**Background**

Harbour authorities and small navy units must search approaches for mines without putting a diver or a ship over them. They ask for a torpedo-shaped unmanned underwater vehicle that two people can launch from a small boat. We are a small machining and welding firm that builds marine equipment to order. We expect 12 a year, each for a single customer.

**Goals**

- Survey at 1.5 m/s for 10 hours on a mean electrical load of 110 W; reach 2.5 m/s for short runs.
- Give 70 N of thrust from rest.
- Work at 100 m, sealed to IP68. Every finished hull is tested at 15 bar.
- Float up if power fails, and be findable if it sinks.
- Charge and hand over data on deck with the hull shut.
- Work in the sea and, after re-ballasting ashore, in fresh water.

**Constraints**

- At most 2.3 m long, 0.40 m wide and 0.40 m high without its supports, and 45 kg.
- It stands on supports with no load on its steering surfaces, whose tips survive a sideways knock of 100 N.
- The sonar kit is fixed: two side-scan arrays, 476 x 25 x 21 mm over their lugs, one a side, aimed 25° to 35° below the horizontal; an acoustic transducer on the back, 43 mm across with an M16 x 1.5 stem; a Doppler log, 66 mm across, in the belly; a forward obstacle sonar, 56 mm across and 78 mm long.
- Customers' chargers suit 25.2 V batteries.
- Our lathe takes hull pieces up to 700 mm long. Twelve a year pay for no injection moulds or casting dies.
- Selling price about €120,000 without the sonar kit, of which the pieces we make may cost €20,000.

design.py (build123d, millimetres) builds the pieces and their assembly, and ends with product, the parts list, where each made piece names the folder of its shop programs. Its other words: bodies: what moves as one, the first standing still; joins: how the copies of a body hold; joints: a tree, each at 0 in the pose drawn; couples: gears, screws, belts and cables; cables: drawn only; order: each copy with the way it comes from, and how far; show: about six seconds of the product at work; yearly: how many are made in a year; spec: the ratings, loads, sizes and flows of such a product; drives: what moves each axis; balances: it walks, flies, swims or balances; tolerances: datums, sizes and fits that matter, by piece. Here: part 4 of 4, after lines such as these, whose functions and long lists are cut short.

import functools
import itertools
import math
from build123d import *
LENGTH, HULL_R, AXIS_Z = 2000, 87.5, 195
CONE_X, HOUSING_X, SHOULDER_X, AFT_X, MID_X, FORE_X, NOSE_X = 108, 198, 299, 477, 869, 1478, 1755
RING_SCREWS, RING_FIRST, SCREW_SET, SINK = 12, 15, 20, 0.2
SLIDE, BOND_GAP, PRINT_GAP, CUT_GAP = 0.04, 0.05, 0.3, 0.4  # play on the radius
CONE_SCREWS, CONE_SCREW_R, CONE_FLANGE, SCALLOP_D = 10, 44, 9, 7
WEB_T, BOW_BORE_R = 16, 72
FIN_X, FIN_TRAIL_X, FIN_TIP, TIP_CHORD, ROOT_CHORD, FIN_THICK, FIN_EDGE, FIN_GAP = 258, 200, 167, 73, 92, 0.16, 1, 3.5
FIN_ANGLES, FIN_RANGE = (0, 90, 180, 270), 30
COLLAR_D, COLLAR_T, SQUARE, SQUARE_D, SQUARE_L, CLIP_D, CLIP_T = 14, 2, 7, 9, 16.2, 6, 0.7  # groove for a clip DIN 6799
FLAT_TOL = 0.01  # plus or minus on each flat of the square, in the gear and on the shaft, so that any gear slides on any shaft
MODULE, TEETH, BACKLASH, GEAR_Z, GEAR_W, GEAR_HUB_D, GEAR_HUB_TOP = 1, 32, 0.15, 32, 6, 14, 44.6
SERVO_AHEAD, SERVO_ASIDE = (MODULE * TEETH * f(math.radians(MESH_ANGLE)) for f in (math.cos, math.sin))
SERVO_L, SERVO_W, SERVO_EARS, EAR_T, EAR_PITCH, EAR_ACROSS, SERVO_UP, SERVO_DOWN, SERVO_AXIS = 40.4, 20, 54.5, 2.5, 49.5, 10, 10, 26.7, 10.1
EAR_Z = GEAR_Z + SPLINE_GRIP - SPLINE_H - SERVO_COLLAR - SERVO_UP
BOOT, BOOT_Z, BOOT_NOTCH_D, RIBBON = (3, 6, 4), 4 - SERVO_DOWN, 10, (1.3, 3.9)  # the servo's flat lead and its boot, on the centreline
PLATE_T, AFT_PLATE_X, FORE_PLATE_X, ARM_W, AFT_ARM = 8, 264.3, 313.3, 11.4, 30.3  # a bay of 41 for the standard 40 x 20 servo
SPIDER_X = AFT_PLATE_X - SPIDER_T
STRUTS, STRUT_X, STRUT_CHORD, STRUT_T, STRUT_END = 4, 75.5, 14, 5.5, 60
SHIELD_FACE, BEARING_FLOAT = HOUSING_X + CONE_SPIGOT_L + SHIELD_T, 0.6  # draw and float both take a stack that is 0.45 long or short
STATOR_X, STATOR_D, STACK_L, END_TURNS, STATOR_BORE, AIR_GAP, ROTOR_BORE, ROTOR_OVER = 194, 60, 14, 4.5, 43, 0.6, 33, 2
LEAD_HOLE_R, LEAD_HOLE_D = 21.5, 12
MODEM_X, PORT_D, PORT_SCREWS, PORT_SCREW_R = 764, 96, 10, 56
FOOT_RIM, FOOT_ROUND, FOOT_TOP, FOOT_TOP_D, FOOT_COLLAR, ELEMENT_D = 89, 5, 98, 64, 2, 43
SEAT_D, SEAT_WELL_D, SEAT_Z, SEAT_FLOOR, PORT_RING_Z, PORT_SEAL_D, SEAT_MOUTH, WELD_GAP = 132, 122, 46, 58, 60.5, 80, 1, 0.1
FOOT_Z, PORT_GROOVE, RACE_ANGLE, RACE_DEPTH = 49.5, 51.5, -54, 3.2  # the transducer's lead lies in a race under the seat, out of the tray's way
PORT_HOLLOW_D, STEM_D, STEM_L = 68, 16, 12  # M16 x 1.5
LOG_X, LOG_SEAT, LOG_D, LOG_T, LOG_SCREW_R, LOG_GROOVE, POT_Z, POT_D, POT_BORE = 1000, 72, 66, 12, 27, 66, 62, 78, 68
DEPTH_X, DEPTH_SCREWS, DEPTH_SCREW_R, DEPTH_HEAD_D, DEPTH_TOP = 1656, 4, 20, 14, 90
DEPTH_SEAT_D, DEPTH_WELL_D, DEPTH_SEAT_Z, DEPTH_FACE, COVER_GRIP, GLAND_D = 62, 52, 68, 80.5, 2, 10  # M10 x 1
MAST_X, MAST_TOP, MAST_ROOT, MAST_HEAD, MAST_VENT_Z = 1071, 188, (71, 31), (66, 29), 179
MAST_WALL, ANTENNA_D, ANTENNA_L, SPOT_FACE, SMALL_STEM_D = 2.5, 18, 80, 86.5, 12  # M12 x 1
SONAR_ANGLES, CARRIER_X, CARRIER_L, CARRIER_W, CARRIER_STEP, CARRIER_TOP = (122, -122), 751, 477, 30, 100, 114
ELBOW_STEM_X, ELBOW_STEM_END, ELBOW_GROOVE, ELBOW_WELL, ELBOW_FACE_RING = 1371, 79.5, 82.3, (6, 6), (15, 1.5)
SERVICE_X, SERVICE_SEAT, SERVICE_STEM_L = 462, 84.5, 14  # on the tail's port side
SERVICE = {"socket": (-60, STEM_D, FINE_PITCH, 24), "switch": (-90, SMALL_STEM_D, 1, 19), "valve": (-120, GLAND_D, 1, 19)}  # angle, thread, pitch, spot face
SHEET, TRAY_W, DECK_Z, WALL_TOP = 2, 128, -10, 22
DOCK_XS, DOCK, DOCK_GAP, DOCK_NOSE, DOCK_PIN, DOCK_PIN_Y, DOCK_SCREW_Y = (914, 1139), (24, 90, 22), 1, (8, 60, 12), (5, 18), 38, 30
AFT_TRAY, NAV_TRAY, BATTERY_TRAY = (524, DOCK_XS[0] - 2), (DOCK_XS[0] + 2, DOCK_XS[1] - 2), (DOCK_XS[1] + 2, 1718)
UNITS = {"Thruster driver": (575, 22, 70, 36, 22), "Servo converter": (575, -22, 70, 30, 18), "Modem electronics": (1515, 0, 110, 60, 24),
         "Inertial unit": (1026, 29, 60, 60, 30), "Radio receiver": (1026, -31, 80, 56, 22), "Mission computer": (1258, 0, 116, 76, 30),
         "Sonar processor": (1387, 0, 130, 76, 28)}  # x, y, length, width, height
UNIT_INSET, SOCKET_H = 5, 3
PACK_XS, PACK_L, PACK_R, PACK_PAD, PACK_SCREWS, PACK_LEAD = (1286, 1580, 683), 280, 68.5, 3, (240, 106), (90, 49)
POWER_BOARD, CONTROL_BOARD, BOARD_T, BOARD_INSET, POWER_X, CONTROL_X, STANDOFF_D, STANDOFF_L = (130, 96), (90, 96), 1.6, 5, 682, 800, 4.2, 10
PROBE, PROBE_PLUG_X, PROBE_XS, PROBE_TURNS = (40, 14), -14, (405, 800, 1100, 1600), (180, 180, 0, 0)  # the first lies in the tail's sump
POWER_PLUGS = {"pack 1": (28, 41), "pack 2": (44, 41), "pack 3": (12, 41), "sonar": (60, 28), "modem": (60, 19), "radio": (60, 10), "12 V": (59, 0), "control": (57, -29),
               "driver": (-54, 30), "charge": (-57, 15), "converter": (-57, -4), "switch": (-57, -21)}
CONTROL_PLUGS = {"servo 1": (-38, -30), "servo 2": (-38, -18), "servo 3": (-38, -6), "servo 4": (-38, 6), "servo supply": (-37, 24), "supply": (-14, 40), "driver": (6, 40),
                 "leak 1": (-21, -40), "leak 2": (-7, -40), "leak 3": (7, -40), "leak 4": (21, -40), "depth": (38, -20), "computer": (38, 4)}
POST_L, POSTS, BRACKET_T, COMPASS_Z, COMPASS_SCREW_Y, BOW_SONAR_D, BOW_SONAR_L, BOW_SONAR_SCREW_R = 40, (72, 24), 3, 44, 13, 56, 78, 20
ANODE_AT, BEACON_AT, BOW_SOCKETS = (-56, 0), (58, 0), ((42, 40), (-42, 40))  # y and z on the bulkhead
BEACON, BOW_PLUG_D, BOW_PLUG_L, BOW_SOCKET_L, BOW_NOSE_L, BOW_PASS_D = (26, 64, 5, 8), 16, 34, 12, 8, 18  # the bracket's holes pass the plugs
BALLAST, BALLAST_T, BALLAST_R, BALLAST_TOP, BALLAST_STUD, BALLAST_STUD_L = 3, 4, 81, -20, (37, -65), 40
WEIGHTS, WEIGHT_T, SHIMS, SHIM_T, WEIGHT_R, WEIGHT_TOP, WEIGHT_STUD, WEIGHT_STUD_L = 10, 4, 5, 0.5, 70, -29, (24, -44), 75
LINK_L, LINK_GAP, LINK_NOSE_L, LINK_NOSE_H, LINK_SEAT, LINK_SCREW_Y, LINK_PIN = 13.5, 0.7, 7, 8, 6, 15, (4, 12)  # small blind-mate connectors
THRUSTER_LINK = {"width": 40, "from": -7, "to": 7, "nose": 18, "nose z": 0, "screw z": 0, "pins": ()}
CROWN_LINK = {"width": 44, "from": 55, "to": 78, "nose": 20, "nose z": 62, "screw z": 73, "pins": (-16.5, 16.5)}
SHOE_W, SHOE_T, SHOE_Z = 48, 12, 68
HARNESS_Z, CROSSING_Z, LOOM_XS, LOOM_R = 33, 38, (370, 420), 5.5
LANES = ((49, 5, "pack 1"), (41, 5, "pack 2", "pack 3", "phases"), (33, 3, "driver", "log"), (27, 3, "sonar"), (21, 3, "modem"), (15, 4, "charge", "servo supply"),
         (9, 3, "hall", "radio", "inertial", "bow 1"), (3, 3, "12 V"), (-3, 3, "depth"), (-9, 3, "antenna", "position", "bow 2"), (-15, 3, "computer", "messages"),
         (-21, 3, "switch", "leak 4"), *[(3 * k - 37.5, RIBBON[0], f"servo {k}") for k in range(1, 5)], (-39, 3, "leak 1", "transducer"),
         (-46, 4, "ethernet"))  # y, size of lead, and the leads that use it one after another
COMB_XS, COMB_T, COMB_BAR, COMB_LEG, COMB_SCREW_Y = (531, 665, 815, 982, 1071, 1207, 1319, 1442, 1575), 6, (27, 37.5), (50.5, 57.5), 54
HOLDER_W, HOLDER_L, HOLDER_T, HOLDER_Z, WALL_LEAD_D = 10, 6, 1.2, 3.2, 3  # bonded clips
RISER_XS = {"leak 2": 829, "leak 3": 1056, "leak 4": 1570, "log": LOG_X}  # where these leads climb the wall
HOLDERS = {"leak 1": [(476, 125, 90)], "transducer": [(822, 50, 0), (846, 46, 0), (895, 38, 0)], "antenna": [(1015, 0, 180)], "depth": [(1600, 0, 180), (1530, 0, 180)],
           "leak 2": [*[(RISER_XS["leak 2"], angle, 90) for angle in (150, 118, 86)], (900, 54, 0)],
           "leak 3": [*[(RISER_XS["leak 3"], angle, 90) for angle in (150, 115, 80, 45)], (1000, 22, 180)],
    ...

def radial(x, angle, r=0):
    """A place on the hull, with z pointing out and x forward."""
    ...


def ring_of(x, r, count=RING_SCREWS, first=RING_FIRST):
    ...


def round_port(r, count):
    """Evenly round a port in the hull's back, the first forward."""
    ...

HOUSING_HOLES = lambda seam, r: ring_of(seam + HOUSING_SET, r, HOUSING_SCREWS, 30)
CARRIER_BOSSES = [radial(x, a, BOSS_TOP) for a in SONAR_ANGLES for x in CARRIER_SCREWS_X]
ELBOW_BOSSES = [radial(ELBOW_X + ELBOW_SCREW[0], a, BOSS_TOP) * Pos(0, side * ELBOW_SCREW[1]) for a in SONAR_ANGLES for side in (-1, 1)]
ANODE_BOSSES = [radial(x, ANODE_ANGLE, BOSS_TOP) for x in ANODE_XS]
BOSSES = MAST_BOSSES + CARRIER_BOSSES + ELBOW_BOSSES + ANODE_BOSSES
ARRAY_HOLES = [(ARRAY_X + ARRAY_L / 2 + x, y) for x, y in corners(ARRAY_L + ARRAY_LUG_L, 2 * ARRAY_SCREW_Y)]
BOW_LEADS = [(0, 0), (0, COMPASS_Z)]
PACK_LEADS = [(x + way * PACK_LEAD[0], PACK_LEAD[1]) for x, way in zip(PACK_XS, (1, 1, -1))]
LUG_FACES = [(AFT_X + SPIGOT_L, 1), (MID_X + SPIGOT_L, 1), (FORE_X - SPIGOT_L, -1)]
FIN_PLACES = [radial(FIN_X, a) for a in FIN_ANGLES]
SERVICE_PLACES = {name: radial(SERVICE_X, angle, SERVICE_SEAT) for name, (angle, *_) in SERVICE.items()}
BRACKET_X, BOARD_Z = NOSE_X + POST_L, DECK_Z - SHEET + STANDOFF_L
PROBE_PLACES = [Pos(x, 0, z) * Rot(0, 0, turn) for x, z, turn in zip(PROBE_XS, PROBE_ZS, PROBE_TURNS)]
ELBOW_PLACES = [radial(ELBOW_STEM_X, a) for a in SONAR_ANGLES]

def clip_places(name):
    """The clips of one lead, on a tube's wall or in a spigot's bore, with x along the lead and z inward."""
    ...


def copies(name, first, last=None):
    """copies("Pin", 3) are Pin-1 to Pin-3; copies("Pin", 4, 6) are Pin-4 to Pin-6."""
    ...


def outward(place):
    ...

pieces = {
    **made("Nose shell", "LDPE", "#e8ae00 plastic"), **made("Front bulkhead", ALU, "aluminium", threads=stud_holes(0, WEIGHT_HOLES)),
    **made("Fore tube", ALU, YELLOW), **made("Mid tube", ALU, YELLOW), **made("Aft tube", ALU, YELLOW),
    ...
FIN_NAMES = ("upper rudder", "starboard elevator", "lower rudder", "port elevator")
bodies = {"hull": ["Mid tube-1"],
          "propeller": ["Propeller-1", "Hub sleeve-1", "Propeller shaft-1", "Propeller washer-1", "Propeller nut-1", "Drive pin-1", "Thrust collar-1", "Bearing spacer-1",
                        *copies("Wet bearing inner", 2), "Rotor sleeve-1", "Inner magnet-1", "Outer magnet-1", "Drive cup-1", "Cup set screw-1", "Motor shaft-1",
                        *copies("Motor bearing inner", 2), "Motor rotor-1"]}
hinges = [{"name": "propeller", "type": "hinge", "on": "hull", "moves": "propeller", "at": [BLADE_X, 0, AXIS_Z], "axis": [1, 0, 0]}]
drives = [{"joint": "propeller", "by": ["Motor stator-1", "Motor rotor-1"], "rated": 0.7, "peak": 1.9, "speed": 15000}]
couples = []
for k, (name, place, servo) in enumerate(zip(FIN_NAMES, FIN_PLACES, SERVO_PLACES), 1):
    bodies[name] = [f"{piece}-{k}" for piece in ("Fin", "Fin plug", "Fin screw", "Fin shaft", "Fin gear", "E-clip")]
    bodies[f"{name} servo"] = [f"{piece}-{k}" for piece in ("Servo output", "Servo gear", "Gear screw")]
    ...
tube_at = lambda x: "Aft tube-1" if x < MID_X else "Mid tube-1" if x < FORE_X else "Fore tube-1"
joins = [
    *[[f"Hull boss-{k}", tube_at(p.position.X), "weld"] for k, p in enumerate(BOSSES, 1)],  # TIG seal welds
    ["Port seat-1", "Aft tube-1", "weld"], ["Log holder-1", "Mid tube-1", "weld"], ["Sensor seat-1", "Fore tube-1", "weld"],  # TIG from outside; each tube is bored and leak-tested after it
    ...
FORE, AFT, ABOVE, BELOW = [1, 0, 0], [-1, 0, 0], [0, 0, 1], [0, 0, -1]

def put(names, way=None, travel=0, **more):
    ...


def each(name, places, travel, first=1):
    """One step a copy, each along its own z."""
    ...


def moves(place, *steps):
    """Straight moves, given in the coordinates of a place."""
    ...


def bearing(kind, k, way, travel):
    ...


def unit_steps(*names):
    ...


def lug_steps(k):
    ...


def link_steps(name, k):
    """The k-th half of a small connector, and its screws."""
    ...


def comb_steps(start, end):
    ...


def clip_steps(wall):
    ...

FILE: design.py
group = lambda name, *steps: {"group": name, "steps": list(steps)}
ring_screws = ring_of(0, 0)
dock_steps = lambda half, k: [put(f"Dock {half}-{k}", ABOVE, 40), put([f"Dock screw-{4 * k - n - 2 * (half == 'plug')}" for n in (1, 0)], BELOW, 20)]
boss_steps = lambda tube: [put(f"Hull boss-{k}", outward(p), 18) for k, p in enumerate(BOSSES, 1) if tube_at(p.position.X) == tube]
anode_steps = lambda k: [put(f"{name}-{k}", outward(ANODE_BOSSES[k - 1]), 15) for name in ("Anode", "Anode screw")]
order = [
    group("cup", put("Drive cup-1"), put("Outer magnet-1", AFT, 20)),
    group("motor rotor", put("Motor shaft-1"), put("Motor rotor-1", FORE, 40), bearing("Motor", 1, AFT, 30), bearing("Motor", 2, FORE, 10), put("Bearing plate-1", AFT, 30),
          put("@cup", AFT, 20), put("Cup set screw-1", ABOVE, 20)),
    group("wet shaft", put("Propeller shaft-1"), put("Inner magnet-1", FORE, 20), put("Rotor sleeve-1", FORE, 25)),
    group("neck", put("Neck-1"), bearing("Wet", 2, AFT, 55), put("@wet shaft", FORE, 115), put("Bearing spacer-1", AFT, 105), bearing("Wet", 1, AFT, 70), put("Circlip-1", AFT, 65),
          put("Thrust collar-1", AFT, 65), put("Drive pin-1", ABOVE, 30)),
    group("propeller", put("Propeller-1"), put("Hub sleeve-1", FORE, 45)),
    group("can", put("Can-1"), put("Can O-ring-1", FORE, 40)),
    group("thruster", put("Tail cone-1"), put("@motor rotor", FORE, 90), put("Motor stator-1", FORE, 40), put("Motor shield-1", FORE, 20),
          put(copies("Shield screw", 4) + copies("Cable bush", 2), FORE, 20), *link_steps("Thruster plug-1", 1),
          put("@can", AFT, 55), put("@neck", AFT, 50), *[put(ring, FORE, 30) for ring in copies("Cone O-ring", 2)]),
    group("spider", put("Shaft spider-1"), *each("Pivot bush", FIN_PLACES, 15), put(copies("Spider dowel", 2), FORE, 10)),
    group("servo frame", put("Frame tube-1"), put("Aft servo plate-1", AFT, 15), put("Fore servo plate-1", FORE, 15), put("@spider", AFT, 15), put(copies("Spider screw", 4), AFT, 25),
          *[step for k, p in enumerate(FIN_PLACES, 1) for step in (
              put([f"Servo case-{k}", f"Servo output-{k}"], Plane(p).y_dir, 60), put([f"Servo screw-{2 * k + n}" for n in (-1, 0, 7, 8)], outward(p), 30))],
          *each("Servo gear", FIN_PLACES, 10), *each("Gear screw", FIN_PLACES, 10), put("Cable conduit-1", FORE, 80), *link_steps("Thruster socket-1", 2)),
    group("fin drive", put("Fin housing-1"), put("Cone dowel-1", AFT, 15), *each("Inner bush", FIN_PLACES, 30), *each("Shaft O-ring", FIN_PLACES * 2, 25), *each("Outer bush", FIN_PLACES, 20),
          put("@servo frame", FORE, 100), put(copies("Frame screw", 4), FORE, 30),
          *[put(f"Fin gear-{k}", path=moves(p, (0, 0, -1.6), (-SERVO_AHEAD / 8, -SERVO_ASIDE / 8, 0), (-21, 0, 0), (0, 0, -8), (-60, 0, 0))) for k, p in enumerate(FIN_PLACES, 1)],
          *each("Fin shaft", FIN_PLACES, 50), *[put(clip, AFT, 70) for clip in copies("E-clip", 4)], *[put(ring, FORE, 25) for ring in copies("Housing O-ring", 2)],
          put(copies("Cable tie", 2), in_place="tied")),
    group("aft tray", put("Aft tray-1"), *lug_steps(1), put("Grommet-3", ABOVE, 35), put(copies("Board standoff", 8), BELOW, 15), *unit_steps("Thruster driver", "Servo converter"),
          *dock_steps("plug", 1), put(["Power board-1", "Control board-1"], ABOVE, 40), put(copies("Board screw", 8), ABOVE, 35), *comb_steps(*AFT_TRAY),
          put("Battery pack-3", BELOW, 20), put(copies("Pack screw", 9, 12), ABOVE, 40)),
    group("tail", put("Tail shoulder-1"), put("Leak probe-1", path=[[0, 0, 30], [-140, 0, 0]]), *clip_steps("Tail shoulder-1"),
          *[put(f"{name}-1", outward(p), 20) for name, p in zip(("Charging socket", "Arming switch", "Relief valve"), SERVICE_PLACES.values())], put("@fin drive", AFT, 45), *each("Housing screw", HOUSING_HOLES(0, 0), 18),
          put("Joint tape-1", in_place="wound"), put("@thruster", AFT, 35), put(copies("Cone screw", CONE_SCREWS), AFT, 195),
          put("Duct-1", AFT, 85), *each("Duct screw", ring_of(0, 0, STRUTS, 0), 15), put("@propeller", AFT, 70), put("Propeller washer-1", AFT, 35), put("Propeller nut-1", AFT, 35),
          *each("Fin", FIN_PLACES, 80), *each("Fin screw", FIN_PLACES, 45), *each("Fin plug", FIN_PLACES, 8),
          *[put(ring, FORE, 25) for ring in copies("Hull O-ring", 2)], put("@aft tray", FORE, 20), put(copies("Lug screw", 4), FORE, 15)),
    group("navigation tray", put("Navigation tray-1"), *lug_steps(2), *unit_steps("Inertial unit", "Radio receiver"), *dock_steps("socket", 1), *dock_steps("plug", 2),
          *comb_steps(*NAV_TRAY)),
    group("foot", put("Transducer foot-1"), put("Port O-ring-1", BELOW, 20)),
    *[group(name, put(ring), put(f"Ring dowel-{k}", BELOW, 10))
      for k, (name, ring) in enumerate((("aft ring", "Joint ring-1"), ("fore ring", "Joint ring-2"), ("bulkhead", "Front bulkhead-1")), 1)],
    group("aft section", put("Aft tube-1"), put("Port seat-1", ABOVE, 50), *boss_steps("Aft tube-1"), *anode_steps(1),
          put("Pack saddle-1", path=[[0, 0, 20], [130, 0, 0]]), put("Leak probe-2", path=[[0, 0, 20], [110, 0, 0]]), *clip_steps("Aft tube-1"),
          put("@aft ring", FORE, 40), *clip_steps("Joint ring-1"), *[put(ring, FORE, 25) for ring in copies("Hull O-ring", 3, 4)],
          put("@foot", ABOVE, 50), put("Port ring-1", ABOVE, 50), put(copies("Long port screw", 2) + copies("Port screw", 4) + copies("Short port screw", 4), ABOVE, 50),
          put("Modem transducer-1", ABOVE, 20), put(copies("Guard rod", 4), ABOVE, 70), put("Guard ring-1", ABOVE, 10), put(copies("Guard screw", 4), ABOVE, 15),
          put(copies("Ballast stud", 2), FORE, 15), *[put(plate, FORE, 40) for plate in copies("Ballast plate", BALLAST)], put(copies("Ballast nut", 2), FORE, 20),
          put("@navigation tray", FORE, 30), put(copies("Lug screw", 5, 8), FORE, 15), *link_steps("Crown plug-1", 3)),
    group("log", put("Doppler log-1"), put("Log O-ring-1", ABOVE, 15)),
    *[group(f"elbow {k}", put(f"Sonar elbow-{k}"), *[put(f"{ring} O-ring-{k}", outward(radial(0, a + 180)), 12) for ring in ("Flange", "Elbow")]) for k, a in enumerate(SONAR_ANGLES, 1)],
    group("mid section", put("Mid tube-1"), put("Log holder-1", BELOW, 30), *boss_steps("Mid tube-1"), *each("Elbow seat", ELBOW_PLACES, 15), *anode_steps(2),
          put("Leak probe-3", path=[[0, 0, 60], [420, 0, 0]]), put("Pack saddle-2", path=[[0, 0, 30], [340, 0, 0]]), *clip_steps("Mid tube-1"),
          *[put(f"Socket shoe-{k}", path=[[0, 0, -20], [way * 100, 0, 0]]) for k, way in ((1, -1), (2, 1))], *link_steps("Crown socket-1", 4), *link_steps("Crown socket-2", 6),
          put("Log dowel-1", BELOW, 25), put("@log", BELOW, 35), put(copies("Log screw", 4), BELOW, 25),
          put("Antenna-1", ABOVE, 15), put("Mast-1", ABOVE, 95), put(copies("Mast screw", 4), ABOVE, 20),
          *[put(f"@elbow {k}", outward(radial(0, a)), 15) for k, a in enumerate(SONAR_ANGLES, 1)], *each("Elbow screw", ELBOW_BOSSES, 15)),
    group("battery tray", put("Battery tray-1"), *lug_steps(3), put(copies("Grommet", 2), ABOVE, 35), *unit_steps("Mission computer", "Modem electronics", "Sonar processor"),
          *dock_steps("socket", 2), *comb_steps(*BATTERY_TRAY), put(copies("Battery pack", 2), BELOW, 20), put(copies("Pack screw", 8), ABOVE, 40), put("Desiccant bag-1", ABOVE, 40)),
    group("bow sensors", put("Bow bracket-1"), put(["Obstacle sonar-1", "Compass-1"], FORE, 10), put(copies("Sensor screw", 6), AFT, 12)),
    group("fore section", put("Fore tube-1"), put("Sensor seat-1", ABOVE, 30), *boss_steps("Fore tube-1"), *anode_steps(3),
          put("Depth sensor-1", ABOVE, 25), put("Sensor cover-1", ABOVE, 15), put(copies("Sensor seat screw", DEPTH_SCREWS), ABOVE, 20),
          put("Leak probe-4", path=[[0, 0, 20], [-160, 0, 0]]), put("Pack saddle-3", path=[[0, 0, 20], [90, 0, 0]]), *clip_steps("Fore tube-1"),
          put("@fore ring", AFT, 40), put("@bulkhead", FORE, 40), put(copies("Bow socket", 2), FORE, 45),
          *[put(ring, AFT, 25) for ring in copies("Hull O-ring", 5, 6)], put("@battery tray", AFT, 300), put(copies("Lug screw", 9, 12), AFT, 15), *link_steps("Crown plug-2", 5),
          put(["Anode-4", *copies("Bow post", 4), *copies("Weight stud", 2)], FORE, 45), put("Anode screw-4", FORE, 45),
          put("@bow sensors", FORE, 15), put(copies("Bracket screw", 4), FORE, 15), put([*copies("Bow plug", 2), "Locator beacon-1"], FORE, 45),
          *[put(plate, FORE, 130) for plate in copies("Trim weight", WEIGHTS) + copies("Trim shim", SHIMS)], put(copies("Weight nut", 2), FORE, 30)),
    group("vehicle", put("@tail"), put("@aft section", FORE, 470), *each("Hull screw", ring_screws, 18), put("@mid section", FORE, 300), *each("Hull screw", ring_screws, 18, RING_SCREWS + 1),
          put("@fore section", FORE, 360), *each("Hull screw", ring_screws, 18, 2 * RING_SCREWS + 1), put("Nose shell-1", FORE, 130), *each("Nose screw", ring_screws, 18),
          *each("Sonar carrier", [radial(0, a) for a in SONAR_ANGLES], 20), *each("Carrier screw", CARRIER_BOSSES, 40),
          *[put([f"Sonar {part}-{k}" for part in ("array", "gland", "lead")], path=moves(radial(0, a), (-8, 0, 0), (0, 0, 30))) for k, a in enumerate(SONAR_ANGLES, 1)],
          *each("Array screw", [radial(0, a) for a in SONAR_ANGLES for _ in ARRAY_HOLES], 25)),
    put(copies("Cradle foot", 2)), put(copies("Cradle upright", 2), ABOVE, 20), put("@vehicle", ABOVE, 200),
]

# ---- Cables
def cable(d, colour, *points):
    """Straight runs between the points, each corner bent to a radius of over three diameters."""
    points = [Vector(p) + Vector(0, 0, AXIS_Z) for p in points]
    ways = [(b - a).normalized() for a, b in zip(points, points[1:])]
    through = [(points[0], ways[0])]
    for corner, into, onward in zip(points[1:], ways, ways[1:]):
        reach = 3.2 * d * math.tan(math.radians(into.get_angle(onward)) / 2)
        through += [(corner - into * reach, into), (corner + onward * reach, onward)] if reach > 0.1 else [(corner, onward)]
    through.append((points[-1], ways[-1]))
    return {"d": d, "finish": f"{colour} rubber", "through": [["hull", list(p), list(way)] for p, way in through]}


def laid(way, colour, *points):
    """A lead that has a lane in the combs."""
    return cable(WAYS[way][1], colour, *points)


def lane(way, x):
    return x, WAYS[way][0], HARNESS_Z


def beside_comb(k, side):
    """A station just aft (-1) or forward (1) of a comb."""
    return COMB_XS[k - 1] + side * COMB_T


def socket(name, along, side):
    x, y, _, width, height = UNITS[name]
    return x + along, y + side * (width / 2 - UNIT_INSET), DECK_Z + height + SOCKET_H


def drop(end, z=HARNESS_Z):
    return [(*end[:2], z), end]


def over(start, end, z, *by):
    """Up from one plug, across at that height, and down into the other."""
    return [*drop(start, z)[::-1], *[(*p, z) for p in by], *drop(end, z)]


def branch(way, x, end, z=HARNESS_Z, *by):
    """Leaves its lane at a station, climbs over or dips under its neighbours, and goes down into a plug."""
    ramp = [(x + math.copysign(8 + abs(z - HARNESS_Z), end[0] - x), WAYS[way][0], z)] * (z != HARNESS_Z)
    return [lane(way, x), *ramp, *[(*p, z) for p in by], *drop(end, z)]


def dock_back(k, side, way):
    """Out of the back of a dock's aft (-1) or fore (1) half."""
    x, y, z = DOCK_XS[k - 1] + side * (DOCK_GAP / 2 + DOCK[0]), DOCK_WAYS[way], DECK_Z + DOCK[2] / 2
    return [(x, y, z), (x + side * 11, y, z)]


def dock(k, side, way, z=None):
    """From a dock up into the lead's lane, or to a lower height."""
    (x, y, _), _ = start = dock_back(k, side, way)
    return [*start, (x + side * 29, y, z) if z else lane(way, x + side * 31)]


def clipped(name, corner=None):
    """Through a lead's clips; a corner (angle, radius) takes it from those round the wall to those along it."""
    through = lambda along: [(place * Pos(end * HOLDER_L, 0, HOLDER_Z)).position for place, (*_, heading) in zip(clip_places(name), HOLDERS[name])
                             if (heading % 180 == 0) == along for end in (-1, 1)]
    return [*through(False), *([radial(RISER_XS[name], *corner).position] if corner else []), *through(True)]


def from_probe(k):
    """Out of a leak probe's plug, along the keel."""
    x, y, z = (PROBE_PLACES[k - 1] * Pos(PROBE_PLUG_X, 0, BOARD_T + 2.2)).position
    return [(x, y, z), (RISER_XS.get(f"leak {k}", x + 16), y, z)]


def to_crown(k, y):
    """Into the back of a crown socket, under its shoe."""
    (face, way), z = LUG_FACES[k], CROWN_LINK["nose z"]
    return [(face + way * (2 * LINK_L + LINK_GAP + x), y, z) for x in (SHOE_T + 2, 0)]


def from_crown(k, y, z):
    """Down out of a crown plug."""
    face, way = LUG_FACES[k]
    return [(face + way * LINK_L / 2, y, height) for height in (CROWN_LINK["from"], z)]


def loom(y, z, run=8):
    return [(LOOM_XS[0] - 6, y, z), (LOOM_XS[1] + run, y, z)]


def from_servo(k):
    """Out of the boot, back through the gap under the servo, and into the loom."""
    face, z = FIN_X + SERVO_AHEAD - SERVO_AXIS - BOOT[0], EAR_Z + BOOT_Z
    gap = Vector(SERVO_ASIDE + 6.5, (EAR_Z - SERVO_DOWN + SERVO_W / 2 - SERVO_ASIDE) / 2)
    points = [(face, SERVO_ASIDE, z), (face - 4.3, SERVO_ASIDE, z), (face - 4.3, gap.X, gap.Y), (FORE_PLATE_X + 2 * PLATE_T, gap.X, gap.Y),
              *loom(*tuple(gap.normalized() * LOOM_R)[:2], (48, 24, 6, 30)[k - 1])]
    return [Vector(p).rotate(Axis.X, FIN_ANGLES[k - 1]) for p in points]


def bow_loop(start, socket_at):
    """A bow sensor's lead: its slack lets the plug come off, and the bracket lift out."""
    turn, end, side = NOSE_X + 20, NOSE_X + BOW_SOCKET_L + BOW_PLUG_L, (math.copysign(26, socket_at[0]), 61)
    return [(BRACKET_X + BRACKET_T, *start), (turn, *start), (turn, *side), (end + 25, *side), (end + 25, *socket_at), (end, *socket_at)]

power = lambda name: (POWER_X + POWER_PLUGS[name][0], POWER_PLUGS[name][1], BOARD_Z + BOARD_T)
control = lambda name: (CONTROL_X + CONTROL_PLUGS[name][0], CONTROL_PLUGS[name][1], BOARD_Z + BOARD_T)
computer = lambda along, side: socket("Mission computer", along, side)
service = lambda name, along=0: [radial(SERVICE_X + along, SERVICE[name][0], r).position for r in (SERVICE_SEAT - SERVICE_STEM_L, 54)]
WINDING_X, LEAD_R, BULKHEAD_IN, PACK_TOP = STATOR_X + STACK_L + END_TURNS, LEAD_HOLE_R + 2, NOSE_X - WEB_T - 2, DECK_Z - SHEET - PACK_PAD
PLUG_X, BOARD_GAP_X, RACE_Z = SHIELD_FACE + 9.5, POWER_X + POWER_BOARD[0] / 2 + 3, SEAT_Z + RACE_DEPTH - WALL_LEAD_D / 2
WAYS = {name: (y, d) for y, d, *names in LANES for name in names}
DOCK_WAYS = {**{name: 0.8 * y for name, (y, _) in WAYS.items()}, "leak 3": -23, "leak 2": -42.5, "ethernet": -36}  # y of each lead on the docks

# Rails: 25.2 V from three packs. Each has its own 30 A protection and an output switch, which is on only while the third core of its lead is grounded
#     by the arming switch's first pole, or while a charger feeds it. So an open dock is dead, and the hull is closed with the switch off.
#   Bus, 13 A steady and 30 A peak: each pack feeds it through its own 25 A fuse and ideal diode, so no pack can feed another or a fault in another's lead.
#   Charging, 6 A, fused at 7.5 A: a diode to each pack, and a bleed resistor that keeps the socket's contacts dead.
#   From the bus, each on its own fuse and lead: sonar processor (0.4 A, fused at 2), modem (0.7 A, 2), receiver and radio (0.15 A, 1), 12 V converter (1 A, 2),
#     5 V converter (fused at 1). If the drives or the payload fail, the vehicle floats up, and modem and radio tell where. The beacon in the bow has its own cell.
#   Switched 25.2 V, 10 A steady and 27 A peak, fused at 30 A: the 30 A relay K1, whose coil runs through a 1 A fuse, the arming switch's second pole and a transistor
#     that the control board holds on. The board first charges the drives' capacitors through a resistor, and a diode that lets nothing back to the coil.
#     Feeds the thruster driver (23 A peak; it coasts, and doesn't brake into the bus) and, fused at 7.5 A, the servo converter (4 A peak).
#   7.4 V, 12 A of 20: servo converter, through the control board's servo bus; 3 A a servo at stall, each fused at 4 A, on cores of 0.34 mm2.
#   12 V, 1.8 A of 3: power board; feeds inertial unit and computer, and through their ports the log and bow sensors.
#   5 V, 0.1 A of 3: power board; feeds the control board, its depth sensor and its four leak probes.
# Thruster: phases (9 A steady, 24 A peak) and Hall sensors from the thruster driver, which the control board commands. They part at the plug on the motor shield
#   when the cone is drawn off.
# Fins: one flat three-core lead each from the control board; the angle sensors are in the servos. No axis has a brake.
# Transducer to modem, arrays to sonar processor, antenna to receiver, log to inertial unit; compass, obstacle sonar and the charging socket's Ethernet to the computer.
# Each section is wired on the bench: the leads on the trays lie in combs, those on the walls in clips. The docks on the trays' ends and the crown connectors
#   of the mid tube mate as the hull closes, so no lead crosses a joint and none is loose while a tube slides.
cables = [
    # Tail
    *[cable(2.2, "blue", (WINDING_X, y, LEAD_R), (PLUG_X, y, LEAD_R), (PLUG_X, y, THRUSTER_LINK["to"])) for y in (-2.4, 0, 2.4)],
    cable(2.5, "grey", (WINDING_X + 1.2, 0, -LEAD_R), (PLUG_X, 0, -LEAD_R), (PLUG_X, 0, THRUSTER_LINK["from"])),
    laid("phases", "blue", (SPIDER_X, 1.2, 1.2), *loom(1.2, 1.2), (LOOM_XS[1] + 32, 14, 4), lane("phases", beside_comb(1, -1) - 3), *branch("phases", beside_comb(1, 1), socket("Thruster driver", -15, 1))),
    laid("hall", "grey", (SPIDER_X, -1.8, -1.8), *loom(-1.8, -1.8, 20), lane("hall", beside_comb(1, -1)), *drop(socket("Thruster driver", -20, -1))),
    *[laid(f"servo {k}", "orange", *from_servo(k), lane(f"servo {k}", beside_comb(1, -1) - level),
           *branch(f"servo {k}", beside_comb(2, 1), control(f"servo {k}"), 22, (BOARD_GAP_X - 4, y)))
      for k, level, y in ((1, 0, -34), (2, 30, -21), (3, 6, -13), (4, 0, -8))],
    laid("leak 1", "white", *from_probe(1), radial(464, 160, 65).position, *clipped("leak 1"), (490, -52, 15), lane("leak 1", beside_comb(1, -1) - 3),
         *branch("leak 1", beside_comb(2, 1), control("leak 1"))),
    laid("charge", "orange", *service("socket", 3), (AFT_X + SCREW_SET, 20, 40), lane("charge", beside_comb(1, -1)), *drop(power("charge"))),
    laid("ethernet", "blue", *service("socket", -3), (SERVICE_X, 12, 46), (AFT_X + SCREW_SET, -36, 44), lane("ethernet", beside_comb(1, -1)), *dock(1, -1, "ethernet")[::-1]),
    laid("switch", "red", *service("switch"), (SERVICE_X + 8, 12, 36), (AFT_X + SCREW_SET, -15, 36), lane("switch", beside_comb(1, -1)), *drop(power("switch"))),
    laid("pack 3", "red", *branch("pack 3", beside_comb(2, -1), (*PACK_LEADS[2], PACK_TOP))[::-1], *drop(power("pack 3"))),
    cable(5, "red", *over(power("driver"), socket("Thruster driver", 18, 1), HARNESS_Z)),
    cable(4, "red", *over(power("converter"), socket("Servo converter", 20, 1), 26)),
    laid("servo supply", "orange", *branch("servo supply", beside_comb(2, -1), socket("Servo converter", -5, 1))[::-1],
         *branch("servo supply", POWER_X + 20, control("servo supply"), 26, (BOARD_GAP_X - 6, 14.5))),
    cable(3, "grey", *over(power("control"), control("supply"), 16, (BOARD_GAP_X, -10), (BOARD_GAP_X, 40))),
    laid("driver", "grey", *branch("driver", beside_comb(2, -1), socket("Thruster driver", 10, -1), CROSSING_Z)[::-1], *branch("driver", BOARD_GAP_X, control("driver"), 24)),
    *[laid(way, colour, *dock(1, -1, way), *branch(way, power(way)[0] + 24, power(way)))
      for way, colour in (("pack 1", "red"), ("pack 2", "red"), ("sonar", "yellow"), ("modem", "yellow"), ("radio", "yellow"), ("12 V", "yellow"))],
    *[cable(3, colour, *dock(1, -1, way, z), *drop(control(way), z))
      for way, colour, z in (("computer", "grey", 24), ("depth", "grey", 17), ("leak 3", "white", 21), ("leak 4", "white", 17))],
    cable(3, "white", *dock_back(1, -1, "leak 2"), (CONTROL_X + 66, -46, 4), (CONTROL_X + 40, -46, 17), (CONTROL_X + 8, -46, 17), *drop(control("leak 2"), 17)),
    # Aft section
    *[laid(way, colour, *dock(1, 1, way), *dock(2, -1, way)[::-1]) for way, colour in (
        ("pack 1", "red"), ("pack 2", "red"), ("sonar", "yellow"), ("modem", "yellow"), ("depth", "grey"), ("computer", "grey"), ("leak 4", "white"), ("ethernet", "blue"))],
    laid("12 V", "yellow", *dock(1, 1, "12 V"), *branch("12 V", beside_comb(4, 1), socket("Inertial unit", -20, -1))),
    laid("12 V", "yellow", *dock(2, -1, "12 V"), *branch("12 V", beside_comb(5, -1), socket("Inertial unit", 22, -1))),
    laid("inertial", "grey", *dock(2, -1, "inertial"), *branch("inertial", beside_comb(5, -1) - 15, socket("Inertial unit", 6, -1))),
    laid("radio", "yellow", *dock(1, 1, "radio"), *branch("radio", beside_comb(4, 1), socket("Radio receiver", 4, 1), CROSSING_Z, (1014, -8))),
    laid("position", "grey", *dock(2, -1, "position"), *branch("position", beside_comb(5, -1), socket("Radio receiver", 24, 1))),
    laid("antenna", "black", *from_crown(1, 0, 42), lane("antenna", beside_comb(4, -1)), *branch("antenna", beside_comb(4, 1), socket("Radio receiver", -22, 1))),
    laid("log", "black", *from_crown(1, 7, 42), (955, 33, 42), lane("log", beside_comb(4, -1)), *branch("log", beside_comb(4, 1), socket("Inertial unit", 10, 1), CROSSING_Z, (1018, 54))),
    cable(3, "white", *from_crown(1, -7, 40), (950, DOCK_WAYS["leak 3"], 40), *dock_back(1, 1, "leak 3")[::-1]),
    cable(3, "white", *from_probe(2), *clipped("leak 2", (58, 74)), (948, DOCK_WAYS["leak 2"], 36), *dock_back(1, 1, "leak 2")[::-1]),
    laid("transducer", "black", (MODEM_X, 0, FOOT_TOP - STEM_L - 2), *[Vector(MODEM_X, 0, RACE_Z) + Vector(r, 0).rotate(Axis.Z, RACE_ANGLE) for r in (0, SEAT_D / 2 + 7)],
         *clipped("transducer"), lane("transducer", beside_comb(4, -1)), *dock(2, -1, "transducer")[::-1]),
    # Mid tube
    cable(3, "white", *from_probe(3), *clipped("leak 3", (24, 78)), *to_crown(1, -7)),
    cable(3, "black", (MAST_X, 0, SPOT_FACE - 10), (MAST_X, 0, 62), *clipped("antenna"), *to_crown(1, 0)),
    cable(3, "black", *[radial(LOG_X, angle, r).position for angle, r in ((180, LOG_SEAT - STEM_L), (180, 47), (-132, 77))], *clipped("log", (-34, 78)), *to_crown(1, 7)),
    *[cable(3, "black", *[(place * Pos(0, 0, r)).position for r in (ELBOW_STEM_END + ELBOW_WELL[1], 75)], *clipped(f"array {k}"),
            (ELBOW_STEM_X, y, CROWN_LINK["nose z"] + 8), *to_crown(2, y)) for k, place, y in zip((1, 2), ELBOW_PLACES, (-6, 6))],
    # Fore section
    laid("pack 1", "red", *dock(2, 1, "pack 1"), *drop((*PACK_LEADS[0], PACK_TOP))),
    laid("pack 2", "red", *dock(2, 1, "pack 2"), *branch("pack 2", beside_comb(9, 1), (*PACK_LEADS[1], PACK_TOP))),
    laid("sonar", "yellow", *dock(2, 1, "sonar"), *branch("sonar", 1350, socket("Sonar processor", -15, 1))),
    laid("modem", "yellow", *dock(2, 1, "modem"), *branch("modem", beside_comb(8, 1), socket("Modem electronics", -40, 1))),
    laid("transducer", "black", *dock(2, 1, "transducer"), *branch("transducer", beside_comb(8, 1), socket("Modem electronics", -10, -1))),
    *[laid(way, colour, *dock(2, 1, way), *branch(way, beside_comb(6, 1) + run, computer(along, side), CROSSING_Z)) for way, colour, run, along, side in (
        ("inertial", "grey", 0, -24, 1), ("12 V", "yellow", 8, -12, 1), ("computer", "grey", 0, -24, -1), ("position", "grey", 8, -12, -1), ("ethernet", "blue", 0, 4, -1))],
    cable(3, "blue", *over(socket("Sonar processor", -50, 1), computer(44, 1), HARNESS_Z)),
    laid("messages", "grey", *branch("messages", beside_comb(8, 1) + 6, socket("Modem electronics", -30, -1))[::-1], *branch("messages", beside_comb(7, -1), computer(34, -1), CROSSING_Z)),
    *[cable(3, "black", *from_crown(2, side * 6, 43), *drop(socket("Sonar processor", 30, side), 43)) for side in (-1, 1)],
    laid("depth", "grey", (DEPTH_X, 0, DEPTH_FACE - 14), (DEPTH_X, 0, 54), (DEPTH_X - 25, 0, 54), *clipped("depth"), lane("depth", beside_comb(8, 1) + 2), *dock(2, 1, "depth")[::-1]),
    laid("leak 4", "white", *from_probe(4), *clipped("leak 4", (24, 78)), lane("leak 4", beside_comb(8, 1) + 2), *dock(2, 1, "leak 4")[::-1]),
    *[laid(f"bow {k}", "black", (BULKHEAD_IN, *p), (BULKHEAD_IN - 15, *p), *clipped(f"bow {k}"), lane(f"bow {k}", beside_comb(8, 1) + 2),
           *branch(f"bow {k}", beside_comb(7, -1) - 8, computer(22, side), CROSSING_Z)) for k, p, side in zip((1, 2), BOW_SOCKETS, (1, -1))],
    *[cable(4, "black", *bow_loop(*ends)) for ends in zip(BOW_LEADS, BOW_SOCKETS)],
]

square_flats = lambda across, z: {"features": [{"at": [*p, z], "place": FLAT_TOL} for p in round_port(across / 2, 4)]}
steer = lambda yaw, pitch: dict(zip(FIN_NAMES, (yaw, pitch, -yaw, -pitch)))
product = {
    "name": "Mine-search autonomous underwater vehicle",
    "yearly": 12,
    "pieces": pieces,
    "bodies": bodies,
    "joins": joins,
    "joints": hinges,
    "couples": couples,
    "drives": drives,
    "balances": True,
    "cables": cables,
    "order": order,
    "tolerances": {"Fin shaft": square_flats(SQUARE - SLIDE, SQUARE_L / 2), "Fin gear": square_flats(SQUARE, GEAR_W)},
    "show": [{"move": {"propeller": 720, **steer(25, 0)}, "seconds": 1.2, "steady": True}, {"move": {"propeller": 1800, **steer(-25, 0)}, "seconds": 1.5, "steady": True},
             {"move": {"propeller": 2520, **steer(0, 25)}, "seconds": 1.1, "steady": True}, {"move": {"propeller": 3600, **steer(0, -25)}, "seconds": 1.5, "steady": True},
             {"move": {"propeller": 4320, **steer(0, 0)}, "seconds": 1, "steady": True}],
    "spec": {"grams": 41000, "size": [LENGTH, 2 * FIN_TIP, AXIS_Z + MAST_TOP], "volts": 25.2, "watts": 110, "ip": 68, "run_hours": 10,
             "loads": [{"in": "Can-1", "bar": 15},  # the test pressure
                       {"on": "Propeller-1", "newtons": 70, "way": FORE},  # full thrust, from rest
                       {"on": "Fin-1", "newtons": 100, "way": [0, 1, 0], "at": [FIN_X, 0, AXIS_Z + FIN_TIP]}]},  # a knock on the tip; hard over at 2.5 m/s it bears 30
}
